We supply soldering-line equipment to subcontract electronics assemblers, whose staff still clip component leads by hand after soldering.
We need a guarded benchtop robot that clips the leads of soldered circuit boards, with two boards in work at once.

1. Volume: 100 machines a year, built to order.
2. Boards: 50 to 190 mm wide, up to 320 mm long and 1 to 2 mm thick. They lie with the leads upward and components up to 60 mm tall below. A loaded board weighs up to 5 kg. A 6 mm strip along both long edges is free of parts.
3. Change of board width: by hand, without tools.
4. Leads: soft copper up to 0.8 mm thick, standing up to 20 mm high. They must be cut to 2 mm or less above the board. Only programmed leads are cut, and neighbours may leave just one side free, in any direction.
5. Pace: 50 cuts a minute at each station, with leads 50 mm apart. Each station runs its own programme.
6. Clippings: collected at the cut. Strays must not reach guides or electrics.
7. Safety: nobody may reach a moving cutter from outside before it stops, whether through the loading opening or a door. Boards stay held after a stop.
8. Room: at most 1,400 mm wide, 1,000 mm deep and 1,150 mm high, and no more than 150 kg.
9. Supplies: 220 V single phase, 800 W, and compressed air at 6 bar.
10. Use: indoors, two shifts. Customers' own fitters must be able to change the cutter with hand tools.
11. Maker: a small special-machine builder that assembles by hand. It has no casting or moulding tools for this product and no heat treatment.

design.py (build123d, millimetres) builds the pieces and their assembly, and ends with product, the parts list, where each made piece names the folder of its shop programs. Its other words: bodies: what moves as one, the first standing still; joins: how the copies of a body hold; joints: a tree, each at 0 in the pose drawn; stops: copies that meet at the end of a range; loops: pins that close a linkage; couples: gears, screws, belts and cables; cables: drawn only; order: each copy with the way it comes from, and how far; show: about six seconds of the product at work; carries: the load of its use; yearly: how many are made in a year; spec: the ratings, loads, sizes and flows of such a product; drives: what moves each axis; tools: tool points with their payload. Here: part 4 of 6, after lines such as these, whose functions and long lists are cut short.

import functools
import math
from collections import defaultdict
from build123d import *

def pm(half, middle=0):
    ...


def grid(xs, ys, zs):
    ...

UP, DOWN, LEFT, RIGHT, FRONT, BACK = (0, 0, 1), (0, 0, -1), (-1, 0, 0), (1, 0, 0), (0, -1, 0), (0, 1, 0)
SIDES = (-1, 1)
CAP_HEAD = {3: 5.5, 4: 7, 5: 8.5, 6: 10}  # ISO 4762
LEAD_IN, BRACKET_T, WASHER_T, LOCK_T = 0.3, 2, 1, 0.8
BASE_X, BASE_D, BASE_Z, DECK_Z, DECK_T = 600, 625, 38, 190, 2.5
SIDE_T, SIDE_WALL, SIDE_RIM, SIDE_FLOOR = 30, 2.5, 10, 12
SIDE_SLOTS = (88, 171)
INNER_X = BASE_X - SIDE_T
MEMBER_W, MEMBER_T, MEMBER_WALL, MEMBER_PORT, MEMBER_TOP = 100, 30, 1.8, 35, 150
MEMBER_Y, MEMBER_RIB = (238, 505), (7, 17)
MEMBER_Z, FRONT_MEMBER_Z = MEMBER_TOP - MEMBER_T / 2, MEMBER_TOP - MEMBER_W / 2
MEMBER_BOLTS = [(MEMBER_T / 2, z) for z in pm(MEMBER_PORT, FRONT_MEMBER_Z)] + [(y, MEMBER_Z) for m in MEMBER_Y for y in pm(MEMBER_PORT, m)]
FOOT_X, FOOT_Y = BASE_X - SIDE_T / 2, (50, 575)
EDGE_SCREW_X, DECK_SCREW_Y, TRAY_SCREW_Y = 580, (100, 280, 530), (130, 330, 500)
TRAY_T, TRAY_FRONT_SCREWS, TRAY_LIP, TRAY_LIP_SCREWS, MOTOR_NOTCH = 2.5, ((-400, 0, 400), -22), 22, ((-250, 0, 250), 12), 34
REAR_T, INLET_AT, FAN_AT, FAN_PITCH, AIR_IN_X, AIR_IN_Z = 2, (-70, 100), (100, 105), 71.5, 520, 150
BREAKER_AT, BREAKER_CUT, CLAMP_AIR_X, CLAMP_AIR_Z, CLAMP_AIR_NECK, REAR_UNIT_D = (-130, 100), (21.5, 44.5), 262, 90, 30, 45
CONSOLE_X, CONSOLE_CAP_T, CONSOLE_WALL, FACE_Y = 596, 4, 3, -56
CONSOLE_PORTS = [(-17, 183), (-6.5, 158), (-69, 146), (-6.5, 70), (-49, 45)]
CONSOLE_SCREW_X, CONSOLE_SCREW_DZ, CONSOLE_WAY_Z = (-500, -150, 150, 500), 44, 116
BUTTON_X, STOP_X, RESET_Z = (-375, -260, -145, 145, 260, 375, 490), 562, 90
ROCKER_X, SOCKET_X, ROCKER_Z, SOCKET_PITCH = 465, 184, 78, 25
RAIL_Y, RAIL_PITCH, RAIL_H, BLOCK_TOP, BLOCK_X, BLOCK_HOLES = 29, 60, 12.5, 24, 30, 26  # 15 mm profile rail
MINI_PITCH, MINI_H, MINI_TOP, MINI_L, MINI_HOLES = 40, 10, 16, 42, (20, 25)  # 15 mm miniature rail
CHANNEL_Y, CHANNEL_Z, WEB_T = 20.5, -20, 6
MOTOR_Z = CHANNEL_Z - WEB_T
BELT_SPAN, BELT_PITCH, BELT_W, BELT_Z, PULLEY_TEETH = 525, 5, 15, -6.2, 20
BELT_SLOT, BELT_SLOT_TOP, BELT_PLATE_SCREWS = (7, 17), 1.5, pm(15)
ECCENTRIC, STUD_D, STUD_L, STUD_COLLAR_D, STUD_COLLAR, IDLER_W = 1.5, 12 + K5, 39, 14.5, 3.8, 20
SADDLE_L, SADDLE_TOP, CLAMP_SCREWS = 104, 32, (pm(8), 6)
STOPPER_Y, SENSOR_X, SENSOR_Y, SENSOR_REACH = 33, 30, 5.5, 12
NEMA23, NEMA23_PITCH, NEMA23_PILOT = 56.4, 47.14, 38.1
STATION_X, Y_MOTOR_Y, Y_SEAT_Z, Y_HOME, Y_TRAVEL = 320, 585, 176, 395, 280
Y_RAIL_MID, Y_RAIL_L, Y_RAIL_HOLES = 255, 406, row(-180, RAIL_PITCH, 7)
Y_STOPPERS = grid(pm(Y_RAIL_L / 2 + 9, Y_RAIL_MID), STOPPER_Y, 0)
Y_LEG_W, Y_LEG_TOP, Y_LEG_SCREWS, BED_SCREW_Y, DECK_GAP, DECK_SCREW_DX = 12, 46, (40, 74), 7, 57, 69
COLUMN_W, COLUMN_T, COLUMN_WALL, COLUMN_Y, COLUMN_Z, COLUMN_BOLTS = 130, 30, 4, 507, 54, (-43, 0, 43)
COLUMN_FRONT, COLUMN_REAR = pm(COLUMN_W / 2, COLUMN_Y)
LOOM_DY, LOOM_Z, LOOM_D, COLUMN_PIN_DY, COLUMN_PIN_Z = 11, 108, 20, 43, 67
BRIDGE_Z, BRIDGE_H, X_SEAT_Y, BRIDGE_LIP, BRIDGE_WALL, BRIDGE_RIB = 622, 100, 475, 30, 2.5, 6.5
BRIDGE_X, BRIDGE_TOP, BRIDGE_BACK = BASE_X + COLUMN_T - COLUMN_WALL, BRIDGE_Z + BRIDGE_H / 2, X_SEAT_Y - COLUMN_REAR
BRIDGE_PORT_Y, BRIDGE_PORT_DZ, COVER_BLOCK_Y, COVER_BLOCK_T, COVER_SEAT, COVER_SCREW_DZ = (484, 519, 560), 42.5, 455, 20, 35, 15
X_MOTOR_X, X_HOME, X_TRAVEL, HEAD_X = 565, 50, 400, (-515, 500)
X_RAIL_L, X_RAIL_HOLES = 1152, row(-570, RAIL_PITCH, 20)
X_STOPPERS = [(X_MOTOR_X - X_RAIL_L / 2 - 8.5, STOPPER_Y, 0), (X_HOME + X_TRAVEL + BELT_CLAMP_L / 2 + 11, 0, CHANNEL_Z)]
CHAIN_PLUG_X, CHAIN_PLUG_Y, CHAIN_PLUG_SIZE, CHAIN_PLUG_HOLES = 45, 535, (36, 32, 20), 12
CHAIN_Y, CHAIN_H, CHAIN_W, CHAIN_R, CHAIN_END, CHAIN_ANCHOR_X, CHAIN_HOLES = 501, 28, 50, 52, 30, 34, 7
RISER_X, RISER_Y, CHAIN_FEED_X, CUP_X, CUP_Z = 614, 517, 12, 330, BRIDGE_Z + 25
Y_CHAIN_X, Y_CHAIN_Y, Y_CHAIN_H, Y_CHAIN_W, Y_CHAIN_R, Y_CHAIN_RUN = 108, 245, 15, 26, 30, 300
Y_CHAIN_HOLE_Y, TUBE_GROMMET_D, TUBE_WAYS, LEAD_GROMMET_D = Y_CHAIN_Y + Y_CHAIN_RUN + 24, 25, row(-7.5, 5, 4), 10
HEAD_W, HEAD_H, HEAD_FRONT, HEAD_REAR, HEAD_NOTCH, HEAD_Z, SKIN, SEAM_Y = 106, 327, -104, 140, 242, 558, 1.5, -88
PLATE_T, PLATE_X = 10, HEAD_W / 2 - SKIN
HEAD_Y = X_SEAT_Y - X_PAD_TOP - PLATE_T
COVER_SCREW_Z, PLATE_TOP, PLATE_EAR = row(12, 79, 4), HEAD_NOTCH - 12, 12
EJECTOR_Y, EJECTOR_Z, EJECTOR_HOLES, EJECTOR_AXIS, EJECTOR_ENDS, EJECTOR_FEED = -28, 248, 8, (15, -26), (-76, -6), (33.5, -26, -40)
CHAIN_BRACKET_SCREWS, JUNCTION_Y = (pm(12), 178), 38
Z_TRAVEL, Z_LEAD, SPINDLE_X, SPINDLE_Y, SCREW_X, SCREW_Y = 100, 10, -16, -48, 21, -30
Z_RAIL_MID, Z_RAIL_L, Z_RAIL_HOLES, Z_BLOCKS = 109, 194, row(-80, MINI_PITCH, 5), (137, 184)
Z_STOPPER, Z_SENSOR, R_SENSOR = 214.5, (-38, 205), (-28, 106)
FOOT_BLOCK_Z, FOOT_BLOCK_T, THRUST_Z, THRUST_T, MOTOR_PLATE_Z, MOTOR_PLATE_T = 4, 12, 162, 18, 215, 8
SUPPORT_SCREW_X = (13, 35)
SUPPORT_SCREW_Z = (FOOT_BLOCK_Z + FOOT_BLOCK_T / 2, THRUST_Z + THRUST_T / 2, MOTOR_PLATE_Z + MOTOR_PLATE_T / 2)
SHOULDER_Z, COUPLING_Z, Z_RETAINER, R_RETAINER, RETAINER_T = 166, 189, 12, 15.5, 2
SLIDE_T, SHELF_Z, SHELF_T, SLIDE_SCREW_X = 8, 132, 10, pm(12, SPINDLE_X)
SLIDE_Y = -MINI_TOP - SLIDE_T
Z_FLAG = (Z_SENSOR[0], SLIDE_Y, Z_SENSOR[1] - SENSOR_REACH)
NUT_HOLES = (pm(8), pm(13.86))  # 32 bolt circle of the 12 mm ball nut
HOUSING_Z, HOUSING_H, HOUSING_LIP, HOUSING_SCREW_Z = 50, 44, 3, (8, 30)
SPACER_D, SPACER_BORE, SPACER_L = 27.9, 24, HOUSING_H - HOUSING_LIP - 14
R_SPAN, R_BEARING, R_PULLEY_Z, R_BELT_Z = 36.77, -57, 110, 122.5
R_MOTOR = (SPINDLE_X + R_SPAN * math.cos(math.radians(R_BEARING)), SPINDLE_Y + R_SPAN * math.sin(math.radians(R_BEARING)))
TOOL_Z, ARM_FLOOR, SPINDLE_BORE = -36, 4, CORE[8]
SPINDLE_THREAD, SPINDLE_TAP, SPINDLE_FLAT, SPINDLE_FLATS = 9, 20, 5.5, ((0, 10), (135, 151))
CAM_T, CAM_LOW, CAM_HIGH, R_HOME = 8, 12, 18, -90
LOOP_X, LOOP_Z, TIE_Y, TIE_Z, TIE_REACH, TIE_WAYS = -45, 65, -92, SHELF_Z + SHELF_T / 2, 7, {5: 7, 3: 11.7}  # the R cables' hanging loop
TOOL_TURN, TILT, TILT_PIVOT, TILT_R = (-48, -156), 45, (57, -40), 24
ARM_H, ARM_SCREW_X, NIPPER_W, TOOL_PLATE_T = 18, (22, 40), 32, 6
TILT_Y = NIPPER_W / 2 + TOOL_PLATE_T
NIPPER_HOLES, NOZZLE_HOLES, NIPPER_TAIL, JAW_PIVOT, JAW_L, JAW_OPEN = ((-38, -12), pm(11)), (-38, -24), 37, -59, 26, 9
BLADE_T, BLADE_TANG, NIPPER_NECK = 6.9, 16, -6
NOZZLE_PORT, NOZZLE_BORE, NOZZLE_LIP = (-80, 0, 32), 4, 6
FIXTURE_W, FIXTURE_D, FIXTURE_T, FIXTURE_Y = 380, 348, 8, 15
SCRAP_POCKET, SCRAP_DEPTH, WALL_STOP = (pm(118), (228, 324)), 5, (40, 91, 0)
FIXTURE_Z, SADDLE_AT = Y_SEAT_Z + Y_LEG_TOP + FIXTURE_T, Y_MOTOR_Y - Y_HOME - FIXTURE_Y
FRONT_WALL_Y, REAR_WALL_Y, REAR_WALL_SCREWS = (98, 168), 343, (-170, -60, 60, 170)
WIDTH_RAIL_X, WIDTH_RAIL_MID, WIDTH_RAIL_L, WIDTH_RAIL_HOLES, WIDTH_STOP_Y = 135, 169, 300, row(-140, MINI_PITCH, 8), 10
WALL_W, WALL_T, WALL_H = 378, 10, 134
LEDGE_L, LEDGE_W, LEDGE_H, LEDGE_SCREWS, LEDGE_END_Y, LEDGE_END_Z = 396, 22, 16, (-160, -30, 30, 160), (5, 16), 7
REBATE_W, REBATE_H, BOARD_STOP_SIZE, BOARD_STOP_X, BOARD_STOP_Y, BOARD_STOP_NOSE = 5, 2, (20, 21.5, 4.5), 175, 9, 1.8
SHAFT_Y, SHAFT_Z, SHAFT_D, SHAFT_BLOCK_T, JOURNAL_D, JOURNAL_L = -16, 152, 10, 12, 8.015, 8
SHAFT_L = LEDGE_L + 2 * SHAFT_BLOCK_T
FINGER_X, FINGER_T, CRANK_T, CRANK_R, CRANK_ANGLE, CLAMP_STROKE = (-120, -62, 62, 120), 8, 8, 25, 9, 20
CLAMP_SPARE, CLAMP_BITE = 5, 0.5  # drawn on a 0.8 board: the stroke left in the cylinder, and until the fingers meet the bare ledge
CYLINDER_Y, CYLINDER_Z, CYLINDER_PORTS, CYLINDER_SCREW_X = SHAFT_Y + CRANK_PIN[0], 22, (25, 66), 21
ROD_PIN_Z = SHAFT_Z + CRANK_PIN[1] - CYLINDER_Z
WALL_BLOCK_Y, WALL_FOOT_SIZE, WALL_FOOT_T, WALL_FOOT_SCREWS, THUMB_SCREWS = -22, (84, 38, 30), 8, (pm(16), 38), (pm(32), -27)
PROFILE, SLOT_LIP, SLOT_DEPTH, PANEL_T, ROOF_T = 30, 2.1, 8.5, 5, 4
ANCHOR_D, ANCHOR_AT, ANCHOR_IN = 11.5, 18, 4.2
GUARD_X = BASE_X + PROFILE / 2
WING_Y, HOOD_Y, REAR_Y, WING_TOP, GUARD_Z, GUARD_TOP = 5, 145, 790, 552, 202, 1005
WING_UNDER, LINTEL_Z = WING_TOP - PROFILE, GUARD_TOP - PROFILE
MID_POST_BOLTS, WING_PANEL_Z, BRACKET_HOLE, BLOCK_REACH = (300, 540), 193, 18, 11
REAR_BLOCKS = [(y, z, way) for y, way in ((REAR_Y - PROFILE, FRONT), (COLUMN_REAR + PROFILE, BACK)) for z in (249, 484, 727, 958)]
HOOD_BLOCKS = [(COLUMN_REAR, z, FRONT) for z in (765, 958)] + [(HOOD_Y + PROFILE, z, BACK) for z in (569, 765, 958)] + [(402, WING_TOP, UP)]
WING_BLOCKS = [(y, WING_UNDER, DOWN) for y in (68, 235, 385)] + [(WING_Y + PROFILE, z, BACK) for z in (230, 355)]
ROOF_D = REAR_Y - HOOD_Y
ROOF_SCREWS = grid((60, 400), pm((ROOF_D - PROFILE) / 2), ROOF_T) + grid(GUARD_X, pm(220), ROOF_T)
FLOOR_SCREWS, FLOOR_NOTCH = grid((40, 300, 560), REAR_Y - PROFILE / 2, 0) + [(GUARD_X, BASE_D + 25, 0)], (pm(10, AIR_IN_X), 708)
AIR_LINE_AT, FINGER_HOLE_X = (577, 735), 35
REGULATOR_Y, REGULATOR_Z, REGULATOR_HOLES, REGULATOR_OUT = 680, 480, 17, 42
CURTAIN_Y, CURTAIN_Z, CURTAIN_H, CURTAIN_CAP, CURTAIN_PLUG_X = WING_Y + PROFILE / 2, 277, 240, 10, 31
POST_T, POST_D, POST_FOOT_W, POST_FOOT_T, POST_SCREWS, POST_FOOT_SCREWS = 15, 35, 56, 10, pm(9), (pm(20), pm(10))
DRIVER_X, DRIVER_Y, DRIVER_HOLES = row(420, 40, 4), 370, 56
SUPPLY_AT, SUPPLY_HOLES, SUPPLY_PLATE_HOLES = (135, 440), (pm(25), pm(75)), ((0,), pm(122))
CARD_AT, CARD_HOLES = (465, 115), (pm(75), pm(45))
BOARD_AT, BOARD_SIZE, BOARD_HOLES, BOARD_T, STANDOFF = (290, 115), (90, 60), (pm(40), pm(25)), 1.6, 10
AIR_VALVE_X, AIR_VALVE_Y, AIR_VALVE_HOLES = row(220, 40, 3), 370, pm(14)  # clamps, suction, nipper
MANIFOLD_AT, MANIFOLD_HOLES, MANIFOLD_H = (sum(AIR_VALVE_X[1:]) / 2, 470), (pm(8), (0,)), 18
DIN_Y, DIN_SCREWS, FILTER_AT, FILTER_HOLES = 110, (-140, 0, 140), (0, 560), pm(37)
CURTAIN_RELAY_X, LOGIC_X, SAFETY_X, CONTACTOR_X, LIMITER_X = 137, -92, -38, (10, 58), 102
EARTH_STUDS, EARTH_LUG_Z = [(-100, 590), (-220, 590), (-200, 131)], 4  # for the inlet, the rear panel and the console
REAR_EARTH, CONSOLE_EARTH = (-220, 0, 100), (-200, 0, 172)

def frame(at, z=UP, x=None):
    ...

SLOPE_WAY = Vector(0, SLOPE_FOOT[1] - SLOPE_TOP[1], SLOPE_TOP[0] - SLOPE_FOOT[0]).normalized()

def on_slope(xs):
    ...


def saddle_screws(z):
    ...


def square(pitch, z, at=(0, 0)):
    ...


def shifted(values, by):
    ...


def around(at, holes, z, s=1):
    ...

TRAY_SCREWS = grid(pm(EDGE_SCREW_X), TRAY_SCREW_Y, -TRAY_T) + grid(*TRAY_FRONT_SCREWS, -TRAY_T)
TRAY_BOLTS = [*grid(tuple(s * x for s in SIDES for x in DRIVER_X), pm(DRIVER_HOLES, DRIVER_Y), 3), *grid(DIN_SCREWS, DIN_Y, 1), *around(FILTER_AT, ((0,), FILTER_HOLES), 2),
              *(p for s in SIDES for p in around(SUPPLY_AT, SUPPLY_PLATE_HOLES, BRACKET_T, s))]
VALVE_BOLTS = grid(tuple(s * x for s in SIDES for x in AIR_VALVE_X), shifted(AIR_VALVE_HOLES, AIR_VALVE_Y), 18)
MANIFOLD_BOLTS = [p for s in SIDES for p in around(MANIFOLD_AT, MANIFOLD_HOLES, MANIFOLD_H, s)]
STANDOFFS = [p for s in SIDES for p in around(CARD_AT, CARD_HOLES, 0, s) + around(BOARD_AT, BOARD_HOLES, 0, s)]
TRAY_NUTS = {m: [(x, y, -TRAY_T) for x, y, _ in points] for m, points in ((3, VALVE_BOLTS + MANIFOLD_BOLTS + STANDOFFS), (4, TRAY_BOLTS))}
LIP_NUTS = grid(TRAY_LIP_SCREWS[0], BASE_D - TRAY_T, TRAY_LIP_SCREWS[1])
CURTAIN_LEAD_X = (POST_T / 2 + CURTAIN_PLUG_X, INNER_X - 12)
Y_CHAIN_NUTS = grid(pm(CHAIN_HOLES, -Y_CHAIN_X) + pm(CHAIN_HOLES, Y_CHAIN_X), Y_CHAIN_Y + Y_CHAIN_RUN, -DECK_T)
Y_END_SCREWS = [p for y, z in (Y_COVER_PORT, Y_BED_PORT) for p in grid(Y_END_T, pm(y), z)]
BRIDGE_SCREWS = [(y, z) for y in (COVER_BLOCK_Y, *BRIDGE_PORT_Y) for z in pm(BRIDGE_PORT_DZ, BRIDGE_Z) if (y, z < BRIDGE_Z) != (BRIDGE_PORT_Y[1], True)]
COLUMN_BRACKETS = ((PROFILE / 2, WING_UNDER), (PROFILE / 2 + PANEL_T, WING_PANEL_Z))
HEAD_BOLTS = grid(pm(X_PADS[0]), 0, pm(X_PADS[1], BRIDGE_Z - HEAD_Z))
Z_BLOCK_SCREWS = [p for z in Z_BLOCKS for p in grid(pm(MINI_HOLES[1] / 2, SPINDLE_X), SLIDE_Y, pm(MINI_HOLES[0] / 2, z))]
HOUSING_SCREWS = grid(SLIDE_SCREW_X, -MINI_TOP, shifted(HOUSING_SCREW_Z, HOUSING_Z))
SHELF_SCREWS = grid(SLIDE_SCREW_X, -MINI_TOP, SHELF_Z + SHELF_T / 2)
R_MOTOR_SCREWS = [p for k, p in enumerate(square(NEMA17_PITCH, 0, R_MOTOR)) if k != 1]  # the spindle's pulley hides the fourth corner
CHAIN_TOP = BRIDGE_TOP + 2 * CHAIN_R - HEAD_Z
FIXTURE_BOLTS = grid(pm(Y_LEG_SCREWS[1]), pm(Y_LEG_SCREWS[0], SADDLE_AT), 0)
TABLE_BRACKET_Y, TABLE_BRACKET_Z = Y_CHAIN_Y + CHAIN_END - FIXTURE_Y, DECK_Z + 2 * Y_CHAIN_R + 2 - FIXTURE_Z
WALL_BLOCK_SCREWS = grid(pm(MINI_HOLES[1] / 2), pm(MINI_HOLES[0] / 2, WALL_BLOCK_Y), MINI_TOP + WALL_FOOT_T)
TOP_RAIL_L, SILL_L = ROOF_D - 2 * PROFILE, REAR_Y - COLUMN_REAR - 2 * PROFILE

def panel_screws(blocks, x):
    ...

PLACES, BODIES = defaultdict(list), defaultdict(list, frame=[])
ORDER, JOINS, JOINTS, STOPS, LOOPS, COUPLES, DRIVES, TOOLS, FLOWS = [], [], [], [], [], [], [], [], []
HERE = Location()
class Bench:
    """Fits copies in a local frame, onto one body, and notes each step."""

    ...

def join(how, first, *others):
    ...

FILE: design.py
def lifted(points, way, by):
    return [Vector(p) + Vector(way) * by for p in points]


def fit_belt_axis(axis, bed, name, body, at, travel, home, saddle, stoppers):
    """Motor, idler, belt, guide blocks and saddle of one X or Y axis."""
    turning, idling = f"{name} rotor", f"{name} idler"
    motor = axis.aside(Pos(0, 0, MOTOR_Z))
    by = motor.step([motor.copy("Axis motor", Rot(0, 0, 90)), motor.copy("Axis rotor", HERE, turning)])
    hub = motor.on(Pos(0, 0, BELT_Z - 18 - MOTOR_Z), turning)
    pulley = hub.put("Drive pulley")
    hub.screws("Set", 4, 8, [(11.5, 0, 4)], RIGHT)
    hub.screws("Set", 4, 8, [(0, 12, 4)], BACK)
    axis.mount(motor, f"{name} motor", DOWN, 110)
    axis.screws("Cap", 4, 12, square(NEMA23_PITCH, MOTOR_Z - 5), DOWN)

    idler = axis.aside(Pos(BELT_SPAN, 0, CHANNEL_Z))
    pin = idler.put("Idler stud")
    low = idler.bearing("6801", Pos(0, 0, STUD_COLLAR), UP, 30, outer=idling)
    wheel = idler.put("Idler pulley", Pos(0, 0, STUD_COLLAR), body=idling)
    high = idler.bearing("6801", Pos(0, 0, STUD_COLLAR + IDLER_W - 5), UP, 15, outer=idling)
    join("snap", idler.put("Circlip", Pos(0, 0, STUD_COLLAR + IDLER_W + 0.05), UP, 8), pin)
    join("press", pin, low[0], high[0])
    join("press", wheel, low[1], high[1])
    axis.mount(idler, f"{name} idler")
    belt = axis.step([axis.copy("Axis belt", Pos(0, 0, BELT_Z))], None, in_place="wound")[0]  # endless: it is hooked over the pulleys while the idler is loose
    axis.screws("Cap", 5, 45, [(BELT_SPAN, ECCENTRIC, CHANNEL_Z + STUD_L)])
    axis.put("Home sensor", Pos(home + SENSOR_X, SENSOR_Y, CHANNEL_Z))  # the belt clamp passes 1 above it; X finds its edge 43 in, where R turns clear of the guard
    axis.screws("Sunk", 3, 10, [(home + SENSOR_X, SENSOR_Y, CHANNEL_Z + 5)])
    axis.bushes(bed, 10, WEB_T, [(home + SENSOR_X + SENSOR_REACH, SENSOR_Y, CHANNEL_Z)])

    grip = axis.aside(Pos(at, 0, 0), body)
    plate = grip.put("Belt plate", HERE, UP, 20)
    grip.put("Belt clamp", HERE, UP, 20)
    grip.screws("Cap", 4, 12, grid(BELT_PLATE_SCREWS, 0, BELT_Z), FRONT)
    axis.mount(grip, f"{name} belt clamp", UP, 40)  # its toothed slot goes edgewise over the belt
    carriage = axis.on(Pos(at, 0, 0), body)
    carriage.step([carriage.copy("Guide block", Pos(p)) for p in grid(pm(BLOCK_X), pm(RAIL_Y), 0)], LEFT if at < BELT_SPAN / 2 else RIGHT, 138)
    carriage.put(saddle)
    carriage.screws("Button", 4, 12, saddle_screws(SADDLE_TOP))
    carriage.screws("Button", 4, 16, grid(*CLAMP_SCREWS, SADDLE_TOP))
    axis.several("Stopper", stoppers)

    axis.joint(name, "slide", body, (at, 0, BLOCK_TOP), RIGHT, range=travel)
    axis.joint(turning, "hinge", turning, (0, 0, MOTOR_Z), UP)
    axis.joint(idling, "hinge", idling, (BELT_SPAN, 0, BELT_Z), UP)
    COUPLES.append({"follows": turning, "drive": name, "ratio": -360 / (PULLEY_TEETH * BELT_PITCH), "between": [pulley, plate], "belt": belt})
    COUPLES.append({"follows": idling, "drive": turning, "ratio": 1, "between": [wheel, pulley], "belt": belt})
    DRIVES.append({"joint": name, "by": by, "rated": 75, "peak": 125, "speed": 300 if name[0] == "Y" else 500})  # 1.2 N m running and 2 N m holding on a radius of 15.9; the cards hold the tables to 300


def fit_console(base):
    desk = base.aside()
    console = desk.put("Console")
    for points, out in ((on_slope(BUTTON_X), SLOPE_WAY), ([(0, FACE_Y, RESET_Z)], Vector(FRONT))):
        desk.several("Push button", points, out)
        desk.step([desk.copy("Button nut", frame(p, out, RIGHT)) for p in lifted(points, out, -CONSOLE_WALL)], -out, 24)
    seat = frame(on_slope(STOP_X)[0], SLOPE_WAY, RIGHT)
    desk.put("Stop guard", seat, SLOPE_WAY)
    desk.put("Stop button", seat, SLOPE_WAY, 60)
    desk.put("Stop nut", seat * Pos(0, 0, -CONSOLE_WALL), -SLOPE_WAY, 33)
    for s in SIDES:
        join("snap", desk.unit("Rocker frame", "Rocker", frame((s * ROCKER_X, FACE_Y, ROCKER_Z), FRONT, RIGHT), FRONT)[0], console)
        desk.put("Pendant socket", frame((s * SOCKET_X, FACE_Y, ROCKER_Z), FRONT, RIGHT), FRONT)
        desk.several("Jack screw", grid(pm(SOCKET_PITCH / 2, s * SOCKET_X), FACE_Y - 1, ROCKER_Z), FRONT)
    for s, cap in zip(SIDES, ("Left console cap", "Right console cap")):
        desk.put(cap, Pos(s * CONSOLE_X, 0, 0), (s, 0, 0))
        desk.screws("Sunk", 4, 16, [(s * BASE_X, y, z) for y, z in CONSOLE_PORTS], (s, 0, 0))
    base.mount(desk, "console", FRONT)
    base.bonded("Cap", 35, grid(CONSOLE_SCREW_X, MEMBER_T, pm(CONSOLE_SCREW_DZ, FRONT_MEMBER_Z)), BACK)
    earth = base.on(frame(CONSOLE_EARTH, BACK, RIGHT))
    earth.put("Serrated washer")
    earth.put("Earth lug", Pos(0, 0, LOCK_T))
    earth.screws("Button", 4, 8, [(0, 0, 2 * LOCK_T)])


DIN_UNITS = [("Logic supply", LOGIC_X), ("Safety relay", SAFETY_X), *(("Contactor", x) for x in CONTACTOR_X), ("Inrush limiter", LIMITER_X), *(("Curtain relay", x) for x in pm(CURTAIN_RELAY_X))]


def fit_earth_stud(earth, sheet, thickness):
    join("press", sheet, earth.put("Earth stud", Pos(0, 0, -thickness), DOWN, 16))  # self-clinching
    for piece, z in (("Serrated washer", 0), ("Nut M4", LOCK_T), ("Earth lug", EARTH_LUG_Z), ("Nut M4", EARTH_LUG_Z + LOCK_T)):
        earth.put(piece, Pos(0, 0, z))


def fit_tray(base):
    tray = base.aside(Pos(0, 0, BASE_Z))
    sheet = tray.put("Tray")
    for m, points in TRAY_NUTS.items():
        tray.clinch(sheet, m, points, DOWN)
    tray.clinch(sheet, 4, LIP_NUTS, FRONT)
    tray.several("Standoff", STANDOFFS)
    for n, s in enumerate(SIDES, 1):
        supply = tray.aside(Pos(s * SUPPLY_AT[0], SUPPLY_AT[1], 0))
        supply.put("Supply plate")
        supply.put("Motor supply", Pos(0, 0, BRACKET_T))
        supply.screws("Button", 4, 6, grid(*SUPPLY_HOLES, 0), DOWN)
        tray.mount(supply, f"supply {n}")
        tray.several("Stepper driver", [(s * x, DRIVER_Y, 0) for x in DRIVER_X])
        tray.put("Air valve", Pos(s * AIR_VALVE_X[0], AIR_VALVE_Y, 0))
        tray.several("Three-way valve", [(s * x, AIR_VALVE_Y, 0) for x in AIR_VALVE_X[1:]])
        tray.put("Air manifold", Pos(s * MANIFOLD_AT[0], MANIFOLD_AT[1], 0))
        for piece, at, holes in (("Motion card", CARD_AT, CARD_HOLES), ("Output board", BOARD_AT, BOARD_HOLES)):
            tray.put(piece, Pos(s * at[0], at[1], STANDOFF))
            tray.screws("Button", 3, 6, around(at, holes, STANDOFF + BOARD_T, s))
    tray.screws("Cap", 3, 22, VALVE_BOLTS + MANIFOLD_BOLTS)
    rail = tray.put("DIN rail", Pos(0, DIN_Y, 0))
    tray.put("Line filter", Pos(*FILTER_AT, 0))
    tray.screws("Button", 4, 8, TRAY_BOLTS)
    for at in EARTH_STUDS:
        fit_earth_stud(tray.on(Pos(*at, 0)), sheet, TRAY_T)
    for piece, x in DIN_UNITS:
        join("snap", tray.put(piece, Pos(x, DIN_Y, 0)), rail)
    base.mount(tray, "tray", DOWN, 90)
    base.bonded("Button", 10, lifted(TRAY_SCREWS, UP, BASE_Z), DOWN)


def fit_rear_panel(base):
    rear = base.aside(Pos(0, BASE_D, 0))
    panel = rear.put("Rear panel")
    rear.clinch(panel, 3, grid(pm(20, INLET_AT[0]), 0, INLET_AT[1]), FRONT)
    rear.put("Mains inlet", frame((INLET_AT[0], REAR_T, INLET_AT[1]), BACK, LEFT), BACK)
    rear.screws("Button", 3, 8, grid(pm(20, INLET_AT[0]), REAR_T + 3, INLET_AT[1]), BACK)
    join("snap", rear.put("Breaker", frame((BREAKER_AT[0], REAR_T, BREAKER_AT[1]), BACK, LEFT), BACK, 55), panel)
    for x in pm(CLAMP_AIR_X):
        rear.put("Clamp regulator", frame((x, 0, CLAMP_AIR_Z), BACK, LEFT), FRONT, 45)
        rear.put("Regulator nut", frame((x, REAR_T, CLAMP_AIR_Z), BACK, LEFT), BACK, 40)
    rear.put("Fan", frame((FAN_AT[0], 0, FAN_AT[1]), FRONT, RIGHT), FRONT)
    rear.screws("Button", 4, 12, grid(pm(FAN_PITCH / 2, FAN_AT[0]), REAR_T, pm(FAN_PITCH / 2, FAN_AT[1])), BACK)
    rear.bushes(panel, 22, REAR_T, grid(pm(AIR_IN_X), REAR_T, AIR_IN_Z), BACK)
    fit_earth_stud(rear.on(frame(REAR_EARTH, FRONT, RIGHT)), panel, REAR_T)  # on a spot that is masked from the paint
    base.mount(rear, "rear panel", BACK)
    base.screws("Button", 4, 12, grid(pm(EDGE_SCREW_X), BASE_D + REAR_T, SIDE_SLOTS), BACK)
    base.screws("Button", 4, 8, grid(TRAY_LIP_SCREWS[0], BASE_D + REAR_T, BASE_Z + TRAY_LIP_SCREWS[1]), BACK)


def fit_column(base, s, side, piece):
    out, bolts = (s, 0, 0), grid(s * BASE_X, shifted(COLUMN_BOLTS, COLUMN_Y), SIDE_SLOTS)
    base.turn_in("Slot nut M6", bolts, out, BACK)
    join("press", side, *base.several("Column dowel", grid(s * INNER_X, pm(COLUMN_PIN_DY, COLUMN_Y), COLUMN_PIN_Z), out, 40))
    upright = base.put(piece, Pos(s * BASE_X, COLUMN_Y, 0), out)
    base.screws("Cap", 6, 12, lifted(bolts, out, COLUMN_WALL), out)
    for plug in base.several("Hole plug", lifted(bolts, out, COLUMN_T), out):
        join("snap", plug, upright)


def fit_base(base):
    left = base.put("Left side", Pos(-BASE_X, 0, 0))
    members = base.step([base.copy("Cross member", Pos(0, y, MEMBER_Z)) for y in MEMBER_Y], RIGHT)
    front = base.put("Front member", frame((0, MEMBER_T / 2, FRONT_MEMBER_Z), BACK, RIGHT), RIGHT)
    right = base.put("Right side", Pos(BASE_X, 0, 0), RIGHT)
    base.bushes(front, LOOM_D, MEMBER_T, grid(pm(ROCKER_X) + pm(SOCKET_X), MEMBER_T, CONSOLE_WAY_Z), BACK)
    base.put("Deck block", Pos(0, CURTAIN_Y, MEMBER_TOP))
    base.screws("Cap", 5, 16, grid(POST_FOOT_SCREWS[0], CURTAIN_Y + POST_D / 2, FRONT_MEMBER_Z), BACK)
    for s, side, piece in zip(SIDES, (left, right), ("Left column", "Right column")):
        base.screws("Cap", 6, 20, [(s * (INNER_X + SIDE_WALL), y, z) for y, z in MEMBER_BOLTS], (s, 0, 0))
        base.bushes(side, LOOM_D, SIDE_T, grid(s * INNER_X, pm(LOOM_DY, COLUMN_Y), LOOM_Z), (-s, 0, 0), BACK)
        fit_column(base, s, side, piece)
    for member, y in zip(members, MEMBER_Y):
        join("press", member, *base.several("Bed dowel", grid(pm(STATION_X), y, MEMBER_TOP - 10)))
    for n, s in enumerate(SIDES, 1):
        module = base.aside(frame((s * STATION_X, Y_MOTOR_Y, Y_SEAT_Z), UP, FRONT))
        bed = module.put("Y bed")
        module.several("Y rail", grid(Y_RAIL_MID, pm(RAIL_Y), 0))
        module.screws("Cap", 3, 14, grid(shifted(Y_RAIL_HOLES, Y_RAIL_MID), pm(RAIL_Y), RAIL_H - 4.5))
        base.mount(module, f"Y{n} bed")
        module = base.on(module.at)
        module.screws("Cap", 5, 16, grid(tuple(Y_MOTOR_Y - y for y in MEMBER_Y), pm(BED_SCREW_Y), CHANNEL_Z))
        fit_belt_axis(module, bed, f"Y{n}", f"table {n}", Y_HOME, [-Y_TRAVEL, 0], Y_HOME, "Y saddle", Y_STOPPERS)
        lid = module.aside(Pos(Y_MOTOR_Y - BASE_D / 2, 0, 0))
        lid.put("Y cover")
        ends = [Rot(0, 0, turn) * Pos(BASE_D / 2, 0, 0) for turn in (0, 180)]
        for end in ends:
            lid.on(end).put("Y end plate", HERE, RIGHT)
            lid.on(end).screws("Button", 3, 10, Y_END_SCREWS[:2], RIGHT)
        module.mount(lid, f"Y{n} cover")
        for end in ends:
            base.on(lid.at * end).screws("Button", 3, 10, Y_END_SCREWS[2:], RIGHT)
    fit_console(base)
    fit_tray(base)
    for p in grid(pm(FOOT_X), FOOT_Y, 0):
        foot = base.aside(Pos(p))
        foot.put("Foot")
        foot.put("Foot nut", Pos(0, 0, BASE_Z - 6))
        base.mount(foot, f"foot {len(PLACES['Foot'])}", DOWN, 25)
    deck = base.on(Pos(0, 0, DECK_Z))
    middle = deck.aside()
    centre = middle.put("Centre deck")
    middle.clinch(centre, 4, Y_CHAIN_NUTS, DOWN)
    deck.mount(middle, "centre deck", BACK, BASE_D)
    for seal in deck.several("Tube grommet", grid(pm(Y_CHAIN_X), Y_CHAIN_HOLE_Y, 0)) + deck.several("Lead grommet", grid(pm(CURTAIN_LEAD_X[0]), CURTAIN_Y, 0)):
        join("snap", seal, centre)
    for s, place in zip(SIDES, (Pos(0, 0, -DECK_T) * Rot(0, 180, 0), HERE)):
        sheet = deck.put("Side deck", place, BACK, BASE_D)
        join("snap", deck.put("Lead grommet", Pos(s * CURTAIN_LEAD_X[1], CURTAIN_Y, 0)), sheet)
    deck.bonded("Button", 8, grid(pm(EDGE_SCREW_X) + pm(STATION_X - DECK_SCREW_DX) + pm(STATION_X + DECK_SCREW_DX), DECK_SCREW_Y, 0))
    fit_rear_panel(base)


def fit_bridge(base):
    beam = base.aside(frame((0, X_SEAT_Y, BRIDGE_Z), FRONT, RIGHT))
    bridge = beam.put("Bridge")
    beam.bushes(bridge, LOOM_D, BRIDGE_RIB, grid(pm(CHAIN_FEED_X), BRIDGE_H / 2, X_SEAT_Y - CHAIN_Y), BACK)
    for s in SIDES:
        beam.bushes(bridge, LOOM_D, BRIDGE_WALL, [(s * RISER_X, BRIDGE_WALL - BRIDGE_H / 2, X_SEAT_Y - RISER_Y)], BACK, path=[beam.way((0, 9, 0)), beam.way((s * 30, 0, 0))])
    for x in pm(CHAIN_PLUG_X):
        plugs = beam.on(frame((x, BRIDGE_WALL - BRIDGE_H / 2, X_SEAT_Y - CHAIN_PLUG_Y), BACK, RIGHT))
        plugs.step([plugs.copy("Chain junction")], None, path=[plugs.way((0, 0, 25)), plugs.way((0, 65, 0))])
        plugs.screws("Button", 3, 8, grid(pm(CHAIN_PLUG_HOLES), 0, -BRIDGE_WALL), DOWN)
    beam.several("X rail", grid(0, pm(RAIL_Y), 0), UP, 40)
    beam.screws("Cap", 3, 14, grid(X_RAIL_HOLES, pm(RAIL_Y), RAIL_H - 4.5))
    for n, (s, x) in enumerate(zip(SIDES, HEAD_X), 1):
        at = X_MOTOR_X - abs(x)
        fit_belt_axis(beam.on(frame((s * X_MOTOR_X, 0, 0), UP, (-s, 0, 0))), bridge, f"X{n}", f"head {n}", at, [X_HOME - at, X_HOME + X_TRAVEL - at], X_HOME, "X saddle", X_STOPPERS)
    base.mount(beam, "bridge", UP, 110)
    beam = base.on(beam.at)
    for s in SIDES:
        beam.put("Cover block", frame((s * (BRIDGE_X - COVER_BLOCK_T / 2), 0, 0), UP, (s, 0, 0)), UP, 40)
        base.screws("Sunk", 4, 16, [(s * (BASE_X + COLUMN_T), y, z) for y, z in BRIDGE_SCREWS], (s, 0, 0))
        base.put("Scrap cup", Pos(s * CUP_X, COLUMN_REAR, CUP_Z), BACK)
        base.screws("Button", 4, 12, grid(pm(18, s * CUP_X), COLUMN_REAR + 4, CUP_Z), BACK)
    beam.put("Bridge cover", Pos(0, 0, COVER_SEAT))
    beam.screws("Sunk", 4, 12, grid(pm(BRIDGE_X - COVER_BLOCK_T / 2), pm(COVER_SCREW_DZ), COVER_SEAT + 5))


def tool_place(n):
    return Pos(SPINDLE_X, SPINDLE_Y, TOOL_Z) * Rot(0, 0, TOOL_TURN[n - 1])


NIPPER_PLACE = Pos(TILT_PIVOT[0], 0, TILT_PIVOT[1]) * Rot(0, -TILT, 0)


def fit_tool(head, n):
    tool, face = head.aside(tool_place(n), f"spindle {n}"), TILT_Y + TOOL_PLATE_T
    tool.put("Tool arm")
    plate = tool.put("Tilt plate", Pos(0, TILT_Y, 0), BACK)
    tool.several("Washer M5", grid(ARM_SCREW_X, face, ARM_H / 2), BACK)
    tool.screws("Cap", 5, 16, grid(ARM_SCREW_X, face + WASHER_T, ARM_H / 2), BACK)
    cutter = tool.aside(NIPPER_PLACE, f"nipper {n}")
    body = cutter.put("Nipper")
    blades = cutter.aside(Pos(JAW_PIVOT, 0, 0))
    blades.put("Nipper blade", Rot(0, 0, -JAW_OPEN / 2))
    jaw = blades.put("Counter blade", Rot(0, 0, JAW_OPEN / 2), DOWN, 10, f"jaw {n}")
    cutter.mount(blades, f"blade set {n}", LEFT, 20)
    join("press", body, cutter.put("Blade pin", Pos(JAW_PIVOT, 0, -10)))
    holder = cutter.put("Nipper holder", Pos(0, NIPPER_W / 2, 0), BACK)
    cutter.screws("Sunk", 3, 10, grid(NIPPER_HOLES[0], TILT_Y, NIPPER_HOLES[1]), BACK)
    cutter.put("Suction nozzle")
    cutter.screws("Cap", 3, 16, grid(NOZZLE_HOLES, 0, NOZZLE_PORT[2] - 4))
    cutter.several("Suction fitting", [NOZZLE_PORT])
    cutter.several("Air fitting", [(NIPPER_TAIL, 0, 0)], RIGHT)
    tool.mount(cutter, f"nipper {n}", FRONT)
    pivot = tool.on(NIPPER_PLACE, cutter.body)
    pivot.several("Washer M5", grid((0, TILT_R), face, 0), BACK)
    pivot.screws("Cap", 5, 12, grid((0, TILT_R), face + WASHER_T, 0), BACK)
    head.mount(tool, f"tool {n}", DOWN, 25)
    hub = head.on(tool_place(n), tool.body)
    hub.screws("Set", 4, 8, [(0, -SPINDLE_FLAT - 8, ARM_H / 2)], FRONT)
    hub.screws("Button", 8, 20, [(0, 0, 0)], DOWN, 1)
    tool.joint(f"tilt {n}", "hinge", cutter.body, NIPPER_PLACE.position, FRONT, range=[-TILT, 90 - TILT], holds_by=[holder, plate])
    cutter.joint(f"cut {n}", "hinge", f"jaw {n}", (JAW_PIVOT, 0, 0), DOWN, range=[0, JAW_OPEN])
    DRIVES.append({"joint": f"cut {n}", "by": [body, jaw], "rated": 7.5, "peak": 9, "speed": 180})  # about 300 N at the tip
    FLOWS.append({"of": "air", "in": cutter.point((NOZZLE_PORT[0], 0, 8)), "out": cutter.point(Vector(NOZZLE_PORT) + (0, 0, 4)), "bore": 3})  # offcuts
    TOOLS.append({"on": body, "at": cutter.point((JAW_PIVOT - JAW_L + 1, 0, -BLADE_T / 2)), "payload_kg": 3})


def fit_tie(seat):
    seat.put("Tie mount", HERE, BACK)
    seat.screws("Sunk", 3, 10, [(0, 4, 0)], BACK)


def fit_slide(head, n):
    """The Z slide with its ball screw, R spindle and R motor, built on the bench."""
    turning, driving, screwing = f"spindle {n}", f"R{n} rotor", f"Z{n} screw"
    slide = head.aside(HERE, f"slide {n}")
    slide.put("Z slide")
    unit = slide.aside(Pos(SPINDLE_X, SPINDLE_Y, 0))
    shaft = unit.on(Rot(0, 0, TOOL_TURN[n - 1]), turning)
    top = HOUSING_Z + HOUSING_H
    spindle = shaft.put("Spindle", Pos(0, 0, TOOL_Z + ARM_FLOOR))
    low = unit.bearing("6902", Pos(0, 0, HOUSING_Z + HOUSING_LIP), UP, 80, inner=turning)
    shaft.put("Bearing sleeve", Pos(0, 0, top - 7 - SPACER_L), UP, 75)
    unit.put("Bearing spacer", Pos(0, 0, top - 7 - SPACER_L), UP, 75)
    high = unit.bearing("6902", Pos(0, 0, top - 7), UP, 45, inner=turning)
    join("press", spindle, low[0], high[0])
    unit.put("R housing", Pos(0, 0, HOUSING_Z), DOWN, 130)
    unit.put("Spindle retainer", Pos(0, 0, top), UP, 40)
    unit.screws("Button", 3, 8, square(2 * R_RETAINER, top + RETAINER_T))
    shaft.put("Spindle lock nut", Pos(0, 0, top), UP, 40)
    shaft.put("Home cam", Pos(0, 0, R_PULLEY_Z - CAM_T))
    wheel = shaft.put("Spindle pulley", Pos(0, 0, R_PULLEY_Z) * Rot(0, 0, -90))
    shaft.screws("Set", 4, 6, grid(0, -SPINDLE_FLAT - 6, (R_PULLEY_Z - CAM_T / 2, R_PULLEY_Z + 4)), FRONT)
    shaft.screws("Set", 4, 6, [(11.99, 0, R_PULLEY_Z + 4)], RIGHT)
    slide.put("Home sensor", frame((R_SENSOR[0], SLIDE_Y, R_SENSOR[1]), FRONT, LEFT), FRONT)
    slide.screws("Sunk", 3, 10, [(R_SENSOR[0], SLIDE_Y - 5, R_SENSOR[1])], FRONT)
    slide.screws("Set", 4, 25, lifted([Z_FLAG], FRONT, 7), FRONT)  # Z home flag, set 1 off its sensor and locked
    slide.several("Nut M4", [Z_FLAG], FRONT)
    shelf = slide.aside()
    shelf.put("Z shelf", Pos(0, 0, SHELF_Z))
    nut, screw = shelf.step([shelf.copy("Ball nut", Pos(SCREW_X, SCREW_Y, SHELF_Z)), shelf.copy("Ball screw", Pos(SCREW_X, SCREW_Y, 0), screwing)], DOWN, 75)
    shelf.screws("Cap", 4, 16, around((SCREW_X, SCREW_Y), NUT_HOLES, SHELF_Z - 8), DOWN)
    floating = shelf.bearing("696", Pos(SCREW_X, SCREW_Y, FOOT_BLOCK_Z + FOOT_BLOCK_T - 5), DOWN, 15, inner=screwing, outer=head.body)
    join("press", screw, floating[0])
    slide.mount(shelf, f"Z{n} shelf", FRONT)
    slide.screws("Sunk", 4, 16, SHELF_SCREWS, BACK)
    slide.step([slide.copy("Mini block", frame((SPINDLE_X, 0, z), FRONT, UP)) for z in Z_BLOCKS], BACK)
    slide.screws("Button", 3, 12, Z_BLOCK_SCREWS, FRONT)
    motor = slide.aside(frame((*R_MOTOR, SHELF_Z + SHELF_T), DOWN, BACK))
    by = motor.unit("R motor", "R rotor", body=driving)
    hub = motor.on(Pos(0, 0, SHELF_Z + SHELF_T - R_BELT_Z - 11.5), driving)
    pinion = hub.put("R motor pulley")
    hub.screws("Set", 4, 6, [(8, 0, 3.5)], RIGHT)
    hub.screws("Set", 4, 6, [(0, 8.5, 3.5)], BACK)
    slide.mount(unit, f"R{n} spindle", Vector(-1, -1, 0).normalized())
    slide.screws("Sunk", 4, 16, HOUSING_SCREWS, BACK)
    slide.mount(motor, f"R{n} motor", UP, 70)
    belt = slide.step([slide.copy("R belt", Pos(*R_MOTOR, R_BELT_Z) * Rot(0, 0, R_BEARING + 180))], None, in_place="wound")[0]  # endless: hooked on while the motor is loose
    slide.screws("Button", 3, 14, lifted(R_MOTOR_SCREWS, UP, SHELF_Z), DOWN)
    fit_tie(slide.on(Pos(LOOP_X, TIE_Y, TIE_Z)))
    head.mount(slide, f"Z{n} slide", UP, 230)
    head.joint(f"Z{n}", "slide", slide.body, (SPINDLE_X, -MINI_TOP, SHELF_Z), UP, range=[-Z_TRAVEL, 0])
    head.joint(screwing, "hinge", screwing, (SCREW_X, SCREW_Y, SHOULDER_Z), UP)
    slide.joint(f"R{n}", "hinge", turning, (SPINDLE_X, SPINDLE_Y, top), UP, range=pm(180, R_HOME - TOOL_TURN[n - 1]))
    slide.joint(driving, "hinge", driving, (*R_MOTOR, R_BELT_Z), UP)
    COUPLES.append({"follows": screwing, "drive": f"Z{n}", "ratio": -360 / Z_LEAD, "between": [screw, nut], "unit": True})
    COUPLES.append({"follows": driving, "drive": f"R{n}", "between": [pinion, wheel], "belt": belt})
    DRIVES.append({"joint": f"R{n}", "by": by, "rated": 0.9, "peak": 1.2, "speed": 360})  # 0.42 N m through 20:60
    return screw


def ejector_place(s):
    return frame((s * HEAD_W / 2, EJECTOR_Y, EJECTOR_Z), UP, (s, 0, 0))

def fit_head(base, n, s, x):
    head, screwing = base.on(Pos(x, HEAD_Y, HEAD_Z), f"head {n}"), f"Z{n} screw"
    on_screw = Pos(SCREW_X, SCREW_Y, 0)
    back = head.aside()
    back.put("Head plate")
    back.put("Z rail", frame((SPINDLE_X, 0, Z_RAIL_MID), FRONT, UP), FRONT)
    back.screws("Cap", 3, 14, grid(SPINDLE_X, 4.5 - MINI_H, shifted(Z_RAIL_HOLES, Z_RAIL_MID)), FRONT)
    foot = back.put("Screw foot block", on_screw * Pos(0, 0, FOOT_BLOCK_Z), FRONT)
    back.screws("Cap", 4, 16, grid(SUPPORT_SCREW_X, PLATE_T, SUPPORT_SCREW_Z[0]), BACK)  # tightened with the slide run down, the ball nut's with it run up
    fit_tie(back.on(Pos(LOOP_X, 0, TIE_Z) * Rot(0, 0, 180)))
    join("glue", foot, back.put("Buffer ring", on_screw * Pos(0, 0, FOOT_BLOCK_Z + FOOT_BLOCK_T)))
    back.put("Home sensor", frame((Z_SENSOR[0], 0, Z_SENSOR[1]), FRONT, UP), FRONT)
    back.screws("Sunk", 3, 10, [(Z_SENSOR[0], -5, Z_SENSOR[1])], FRONT)
    head.mount(back, f"head plate {n}", FRONT)
    head.screws("Sunk", 5, 20, HEAD_BOLTS, FRONT)
    screw = fit_slide(head, n)
    head.several("Stopper", [(SPINDLE_X, 0, Z_STOPPER)], FRONT)

    drive = head.on(on_screw)
    shaft, top = drive.on(HERE, screwing), THRUST_Z + THRUST_T
    drive.put("Thrust block", Pos(0, 0, THRUST_Z), UP, 80)
    head.screws("Sunk", 4, 16, grid(SUPPORT_SCREW_X, PLATE_T, SUPPORT_SCREW_Z[1]), BACK)
    pair = [drive.bearing("708", Pos(0, 0, z), UP, 50, inner=screwing)[0] for z in (SHOULDER_Z, SHOULDER_Z + 7)]
    join("press", screw, *pair)
    drive.put("Thrust retainer", Pos(0, 0, top))
    drive.screws("Button", 3, 8, square(2 * Z_RETAINER, top + RETAINER_T))
    shaft.put("Screw lock nut", Pos(0, 0, top))
    shaft.put("Coupling", Pos(0, 0, COUPLING_Z))
    drive.put("Z motor plate", Pos(0, 0, MOTOR_PLATE_Z))
    head.screws("Sunk", 4, 16, grid(SUPPORT_SCREW_X, PLATE_T, SUPPORT_SCREW_Z[2]), BACK)
    by = drive.unit("Z motor", "Z rotor", frame((0, 0, MOTOR_PLATE_Z + MOTOR_PLATE_T), DOWN, RIGHT), body=screwing)
    drive.screws("Cap", 4, 12, square(NEMA23_PITCH, MOTOR_PLATE_Z + MOTOR_PLATE_T + 5))
    shaft.screws("Set", 4, 6, [(9, 0, COUPLING_Z + 5), (9.5, 0, COUPLING_Z + 20)], RIGHT)
    DRIVES.append({"joint": f"Z{n}", "by": by, "rated": 300, "peak": 670, "speed": 150, "brake": True})  # 1.2 N m on a lead of 10
    fit_tool(head, n)

    inward = (-s, 0, 0)
    base.step([base.copy("X chain run", frame((s * (X_MOTOR_X - X_HOME + CHAIN_END), CHAIN_Y, BRIDGE_TOP), UP, inward)),
               base.copy("X chain loop", frame((x + s * CHAIN_END, CHAIN_Y, BRIDGE_TOP), UP, inward), head.body)])
    base.screws("Button", 4, 10, grid(s * CHAIN_ANCHOR_X, pm(CHAIN_HOLES, CHAIN_Y), BRIDGE_TOP + 3))
    arm = head.aside()
    arm.clinch(arm.put("Head chain bracket", Pos(0, PLATE_T, CHAIN_TOP + 2)), 3, grid(0, pm(8, JUNCTION_Y), CHAIN_TOP), DOWN)
    head.mount(arm, f"chain bracket {n}")
    head.screws("Button", 4, 10, grid(CHAIN_BRACKET_SCREWS[0], PLATE_T + 2, CHAIN_BRACKET_SCREWS[1]), BACK)
    head.step([head.copy("Nut M4", frame(p, DOWN, RIGHT)) for p in grid(0, pm(CHAIN_HOLES, CHAIN_Y - HEAD_Y), CHAIN_TOP - 3)], inward)
    head.screws("Button", 4, 10, grid(0, pm(CHAIN_HOLES, CHAIN_Y - HEAD_Y), CHAIN_TOP + 2))
    head.put("Head junction", Pos(0, JUNCTION_Y, CHAIN_TOP + 2))
    head.screws("Button", 3, 16, grid(0, pm(8, JUNCTION_Y), CHAIN_TOP + 14))
    cover = head.aside()
    halves = cover.put("Head cover"), cover.put("Head lid", HERE, UP, 40)
    join("weld", *halves)  # TIG, ground flush
    for side, sheet in zip(SIDES, halves):
        cover.clinch(sheet, 3, grid(side * PLATE_X, pm(EJECTOR_HOLES, EJECTOR_Y), EJECTOR_Z), (-side, 0, 0))
    head.mount(cover, f"head cover {n}", UP, HEAD_H + 5)
    for side in SIDES:
        head.screws("Button", 3, 8, grid(side * HEAD_W / 2, PLATE_T / 2, COVER_SCREW_Z), (side, 0, 0))
    seat = head.on(ejector_place(s))
    seat.put("Ejector", HERE, RIGHT)
    seat.screws("Button", 3, 6, grid(3, pm(EJECTOR_HOLES), 0), RIGHT)
    mouth, tail = (seat.point((*EJECTOR_AXIS, z)) for z in EJECTOR_ENDS)
    FLOWS.append({"of": "air", "in": mouth, "out": tail, "bore": 3})


def fit_wall(wall_bench, piece, name, stop_x):
    """A fixture wall with its ledge, board stop, clamp shaft and cylinder."""
    rocking, swinging, pushing = f"{name} shaft", f"{name} cylinder", f"{name} rod"
    wall_bench.put(piece)
    ledge = wall_bench.put("Board ledge", Pos(0, 0, WALL_H))
    wall_bench.screws("Sunk", 4, 25, grid(LEDGE_SCREWS, WALL_T / 2, WALL_H + LEDGE_H))
    wall_bench.put("Board stop", Pos(stop_x, 0, WALL_H + LEDGE_H))
    wall_bench.screws("Sunk", 4, 12, [(stop_x, BOARD_STOP_Y, WALL_H + LEDGE_H + BOARD_STOP_SIZE[2])])
    axis = Pos(0, SHAFT_Y, SHAFT_Z)
    rocker = wall_bench.aside(axis, rocking)
    shaft = rocker.put("Clamp shaft", Rot(0, 90, 0))
    crank = rocker.put("Clamp crank", HERE, RIGHT, SHAFT_L / 2 + 10)
    for x in sorted(FINGER_X, key=abs):
        rocker.put("Clamp finger", Pos(x, 0, 0), RIGHT if x > 0 else LEFT, SHAFT_L / 2)
    rocker.screws("Set", 4, 8, grid(FINGER_X, 0, -13), DOWN)
    rocker.screws("Button", 3, 20, [(0, 10, 0)], BACK)  # right through the shaft
    for s, end in zip(SIDES, ("Left shaft block", "Right shaft block")):
        out = (s, 0, 0)
        seat = rocker.put(end, Pos(s * LEDGE_L / 2, 0, 0), out, body=wall_bench.body)
        inner, outer = rocker.unit("Swivel ball", "Swivel ring", frame((s * (SHAFT_L - JOURNAL_L) / 2, 0, 0), out), out, 15, wall_bench.body)
        join("press", shaft, inner)
        join("press", seat, outer)
    wall_bench.mount(rocker, rocking)
    for s in SIDES:
        wall_bench.screws("Cap", 4, 16, grid(s * (SHAFT_L / 2 - 4), LEDGE_END_Y, WALL_H + LEDGE_END_Z), (s, 0, 0))
    bracket = wall_bench.put("Cylinder bracket", Pos(0, 0, CYLINDER_Z), FRONT)
    wall_bench.screws("Cap", 5, 16, grid(pm(CYLINDER_SCREW_X), -8, CYLINDER_Z), FRONT)
    ram = wall_bench.aside(Pos(0, CYLINDER_Y, CYLINDER_Z), swinging)
    by = ram.unit("Clamp cylinder", "Piston rod", body=pushing)
    ram.put("Rod fork", Pos(0, 0, ROD_PIN_Z), body=pushing)
    ram.step([ram.copy("Flow control", frame(p, FRONT, RIGHT)) for p in grid(0, -18, CYLINDER_PORTS)], FRONT)
    wall_bench.mount(ram, swinging, FRONT)
    for eye, z, body in ((bracket, CYLINDER_Z, None), (crank, CYLINDER_Z + ROD_PIN_Z, rocking)):
        join("press", eye, wall_bench.put("Pivot pin", frame((-10, CYLINDER_Y, z), RIGHT), LEFT, 22, body))
    wall_bench.joint(rocking, "hinge", rocking, axis.position, RIGHT, range=[-1.2, 50])
    wall_bench.joint(swinging, "hinge", swinging, (0, CYLINDER_Y, CYLINDER_Z), RIGHT, range=[-3, 1])
    ram.joint(name, "slide", pushing, (0, 0, 76), DOWN, range=[-CLAMP_BITE, CLAMP_STROKE])
    LOOPS.append({"between": [pushing, rocking], "at": ram.point((0, 0, ROD_PIN_Z)), "axis": ram.way(RIGHT)})
    DRIVES.append({"joint": name, "by": by, "rated": 140, "peak": 188, "speed": 70})  # bore 20 at 6 bar; the clamp regulator's usual 2 bar gives 11 N a finger
    return ledge


def fit_fixture(base, n, s, front_y):
    table = base.on(Pos(s * STATION_X, FIXTURE_Y, FIXTURE_Z), f"table {n}")
    jig = table.aside()
    plate = jig.put("Fixture plate")
    jig.step([jig.copy("Width rail", frame((x, WIDTH_RAIL_MID, 0), UP, BACK)) for x in pm(WIDTH_RAIL_X)])
    jig.screws("Cap", 3, 12, grid(pm(WIDTH_RAIL_X), shifted(WIDTH_RAIL_HOLES, WIDTH_RAIL_MID), MINI_H - 4.5))
    rear = jig.aside(Pos(0, REAR_WALL_Y, 0) * Rot(0, 0, 180))
    fixed_ledge = fit_wall(rear, "Rear wall", f"rear clamp {n}", -BOARD_STOP_X)
    jig.mount(rear, f"rear wall {n}")
    jig.screws("Sunk", 5, 20, grid(REAR_WALL_SCREWS, REAR_WALL_Y - WALL_T / 2, -FIXTURE_T), DOWN)
    front = jig.aside(Pos(0, front_y, 0), f"front wall {n}")
    ends = [WALL_STOP[1] + CAP_HEAD[6] / 2 - front_y, REAR_WALL_Y - 2 * LEDGE_W - front_y]
    jig.joint(f"width {n}", "slide", front.body, (0, front_y, MINI_TOP), BACK, range=ends, holds_by=[f"Thumb screw-{4 * n}", plate])
    ledge = fit_wall(front, "Front wall", f"front clamp {n}", BOARD_STOP_X)
    for x in pm(WIDTH_RAIL_X):
        foot = front.aside(Pos(x, 0, 0))
        foot.put("Wall foot")
        foot.put("Mini block", frame((0, WALL_BLOCK_Y, 0), UP, BACK), DOWN)
        foot.screws("Cap", 3, 12, WALL_BLOCK_SCREWS)
        foot.several("Thumb screw", grid(*THUMB_SCREWS, 0))
        foot.step([foot.copy("Thumb screw pad", Pos(p)) for p in grid(*THUMB_SCREWS, 0)], DOWN)
        front.mount(foot, f"wall foot {len(PLACES['Wall foot'])}", FRONT)
        front.screws("Cap", 5, 16, grid(shifted(WALL_FOOT_SCREWS[0], x), -WALL_FOOT_T, WALL_FOOT_SCREWS[1]), FRONT)
    jig.mount(front, f"front wall {n}", FRONT, front_y + 30)
    jig.several("Stopper", grid(pm(WIDTH_RAIL_X), WIDTH_STOP_Y, 0))
    stop = jig.screws("Cap", 6, 8, [WALL_STOP])[0]  # at a board of 213 it keeps the flow controls behind the light curtain
    STOPS.extend({"joint": f"width {n}", "at": at, "between": pair} for at, pair in zip(ends, ([f"Front wall-{n}", stop], [ledge, fixed_ledge])))
    edge = frame((-s * FIXTURE_W / 2, TABLE_BRACKET_Y, 0), UP, (-s, 0, 0))
    jig.on(edge).put("Table chain bracket", Pos(0, 0, TABLE_BRACKET_Z), RIGHT)
    jig.on(edge).screws("Button", 4, 10, grid(2, pm(8), -FIXTURE_T / 2), RIGHT)
    base.unit("Y chain run", "Y chain loop", frame((s * Y_CHAIN_X, Y_CHAIN_Y, DECK_Z), UP, BACK), body=table.body)
    base.screws("Button", 4, 8, grid(pm(CHAIN_HOLES, s * Y_CHAIN_X), Y_CHAIN_Y + Y_CHAIN_RUN, DECK_Z + 2))
    table.mount(jig, f"fixture {n}", UP, 15)
    table.screws("Sunk", 5, 16, FIXTURE_BOLTS)
    chain_end = grid(pm(CHAIN_HOLES, s * (Y_CHAIN_X - STATION_X)), TABLE_BRACKET_Y, TABLE_BRACKET_Z)
    table.step([table.copy("Nut M4", frame(p, DOWN, BACK)) for p in lifted(chain_end, DOWN, 4)], BACK)
    table.screws("Button", 4, 8, chain_end)


def with_end_screws(bench, piece, place, ends):
    """A profile built aside with the button screws in its ends."""
    member = bench.aside(place)
    name = member.put(piece)
    for z in ends:
        member.screws("Button", 8, 20, [(0, 0, z + SLOT_LIP if z else -SLOT_LIP)], UP if z else DOWN)
    return member, name


def fit_anchor(joint):
    """Draws a post's end, at z = 0, down onto a nut in the rail's slot."""
    joint.put("Anchor", Pos(0, 0, ANCHOR_AT), FRONT, 12)
    joint.screws("Cap", 5, 30, [(0, ANCHOR_IN, ANCHOR_AT + 4)])


def fit_guard_side(base, s):
    x, out, half = s * GUARD_X, (s, 0, 0), PROFILE / 2
    bolts = grid(s * BASE_X, WING_Y + half, SIDE_SLOTS)
    base.turn_in("Slot nut M6", bolts, out, BACK)
    wing_post = base.put("Wing post", Pos(x, WING_Y + half, COLUMN_Z), out)
    base.screws("Cap", 6, 30, lifted(bolts, out, PROFILE - SLOT_DEPTH), out)
    rail = base.aside()
    wing_rail = rail.put("Wing rail", frame((x, WING_Y, WING_TOP - half), BACK, RIGHT))
    rail.turn_in("Slot nut", [(x, WING_Y + ANCHOR_IN, WING_UNDER)], DOWN, BACK)
    rail.turn_in("Slot nut", [(x, HOOD_Y + ANCHOR_IN, WING_TOP)], UP, BACK)
    base.mount(rail, wing_rail.lower(), out)
    fit_anchor(base.on(frame((x, WING_Y, WING_UNDER), DOWN, LEFT)))
    base.turn_in("Slot nut", [(x, COLUMN_FRONT - BRACKET_HOLE, WING_UNDER)], DOWN, BACK)
    for reach, z in COLUMN_BRACKETS:
        base.put("Corner bracket", frame((s * (BASE_X + reach), COLUMN_FRONT, z), DOWN, FRONT), FRONT)
        base.screws("Button", 5, 10, [(s * (BASE_X + reach), COLUMN_FRONT - 4.5, z - BRACKET_HOLE)], FRONT)
    base.screws("Button", 5, 12, [(x, COLUMN_FRONT - BRACKET_HOLE, WING_UNDER - 4.5)], DOWN)
    hood_post = base.put("Hood post", Pos(x, HOOD_Y + half, WING_TOP))
    fit_anchor(base.on(Pos(x, HOOD_Y, WING_TOP)))

    quarter, mid_post = with_end_screws(base, "Mid post", frame((x, COLUMN_REAR + half, GUARD_Z), UP, BACK), (LINTEL_Z - GUARD_Z,))
    quarter = Bench(steps=quarter.steps)
    member, name = with_end_screws(base, "Top rail", frame((x, HOOD_Y + PROFILE, GUARD_TOP - half), BACK, RIGHT), (0, TOP_RAIL_L))
    quarter.mount(member, name.lower(), FRONT, 220)
    member, name = with_end_screws(base, "Sill rail", frame((x, COLUMN_REAR + PROFILE, GUARD_Z + half), BACK, RIGHT), (0, SILL_L))
    quarter.mount(member, name.lower(), DOWN, 40)
    base.mount(quarter, mid_post.lower(), UP, 40)
    base.screws("Cap", 6, 30, grid(x, COLUMN_REAR + PROFILE - SLOT_DEPTH, MID_POST_BOLTS), BACK)
    rear_post = base.put("Rear post", Pos(x, REAR_Y - half, GUARD_Z), UP, GUARD_TOP - GUARD_Z)

    posts = {REAR_Y - PROFILE: rear_post, COLUMN_REAR + PROFILE: mid_post, COLUMN_REAR: mid_post, HOOD_Y + PROFILE: hood_post, WING_Y + PROFILE: wing_post}
    for piece, blocks in (("Wing panel", WING_BLOCKS), ("Hood panel", HOOD_BLOCKS), ("Quarter panel", REAR_BLOCKS)):
        for y, z, way in blocks:
            join("clamp", base.turn_in("Panel block", [(x, y, z)], way, BACK if way[2] else UP)[0], posts.get(y, wing_rail))
        base.put(piece, Pos(s * (BASE_X + PROFILE - PANEL_T / 2), 0, 0), out)
        base.screws("Button", 5, 16, panel_screws(blocks, s * (BASE_X + PROFILE)), out)
    base.unit("Regulator", "Regulator bowl", frame((s * (BASE_X + PROFILE - PANEL_T), REGULATOR_Y, REGULATOR_Z), UP, (-s, 0, 0)), (-s, 0, 0))
    base.screws("Button", 5, 10, grid(s * (BASE_X + PROFILE), pm(REGULATOR_HOLES, REGULATOR_Y), REGULATOR_Z), out)


def fit_guard_top(base):
    half = PROFILE / 2
    for y, z, way in ((HOOD_Y + half, GUARD_TOP - half, UP), (REAR_Y - half, GUARD_TOP - half, UP), (REAR_Y - half, GUARD_Z + half, DOWN)):
        member, name = with_end_screws(base, "Cross rail", frame((-BASE_X, y, z), RIGHT, BACK), (0, 2 * BASE_X))
        base.mount(member, name.lower(), way, 40)
    base.put("Cross rail", frame((-BASE_X, COLUMN_REAR + half, GUARD_TOP - half), RIGHT, BACK), UP, 40)
    for s in SIDES:
        corner = base.on(frame((s * BASE_X, COLUMN_REAR, GUARD_TOP - half), (-s, 0, 0), FRONT))
        corner.turn_in("Slot nut", [(BRACKET_HOLE, 0, 0)], UP, RIGHT)
        corner.turn_in("Slot nut", [(0, 0, BRACKET_HOLE)], RIGHT, UP)
        corner.put("Corner bracket", HERE, RIGHT)
        corner.screws("Button", 5, 10, [(BRACKET_HOLE, 0, 4.5)], UP, 40)
        corner.screws("Button", 5, 10, [(4.5, 0, BRACKET_HOLE)], RIGHT, 40)
        roof = base.on(frame((0, HOOD_Y + ROOF_D / 2, GUARD_TOP), UP, (s, 0, 0)))
        for x, y, _ in ROOF_SCREWS:
            roof.turn_in("Slot nut", [(x, y, 0)], UP, BACK if x == GUARD_X else RIGHT)
        roof.put("Roof panel")
        roof.screws("Button", 5, 10, ROOF_SCREWS)
        floor, bolts = base.on(Pos(0, 0, GUARD_Z)), [(s * x, y, 0) for x, y, _ in FLOOR_SCREWS]
        floor.turn_in("Slot nut", bolts[:-1], DOWN, RIGHT)
        floor.turn_in("Slot nut", bolts[-1:], DOWN, BACK)
        pan = floor.aside()
        name = pan.put("Floor panel", HERE if s > 0 else Pos(0, 0, -ROOF_T) * Rot(0, 180, 0))
        inlet = pan.on(Pos(s * AIR_LINE_AT[0], AIR_LINE_AT[1], 0))
        inlet.put("Air inlet")
        inlet.put("Air inlet nut", Pos(0, 0, -ROOF_T), DOWN)
        floor.mount(pan, name.lower(), DOWN, 30)
        floor.screws("Button", 5, 10, lifted(bolts, DOWN, ROOF_T), DOWN)
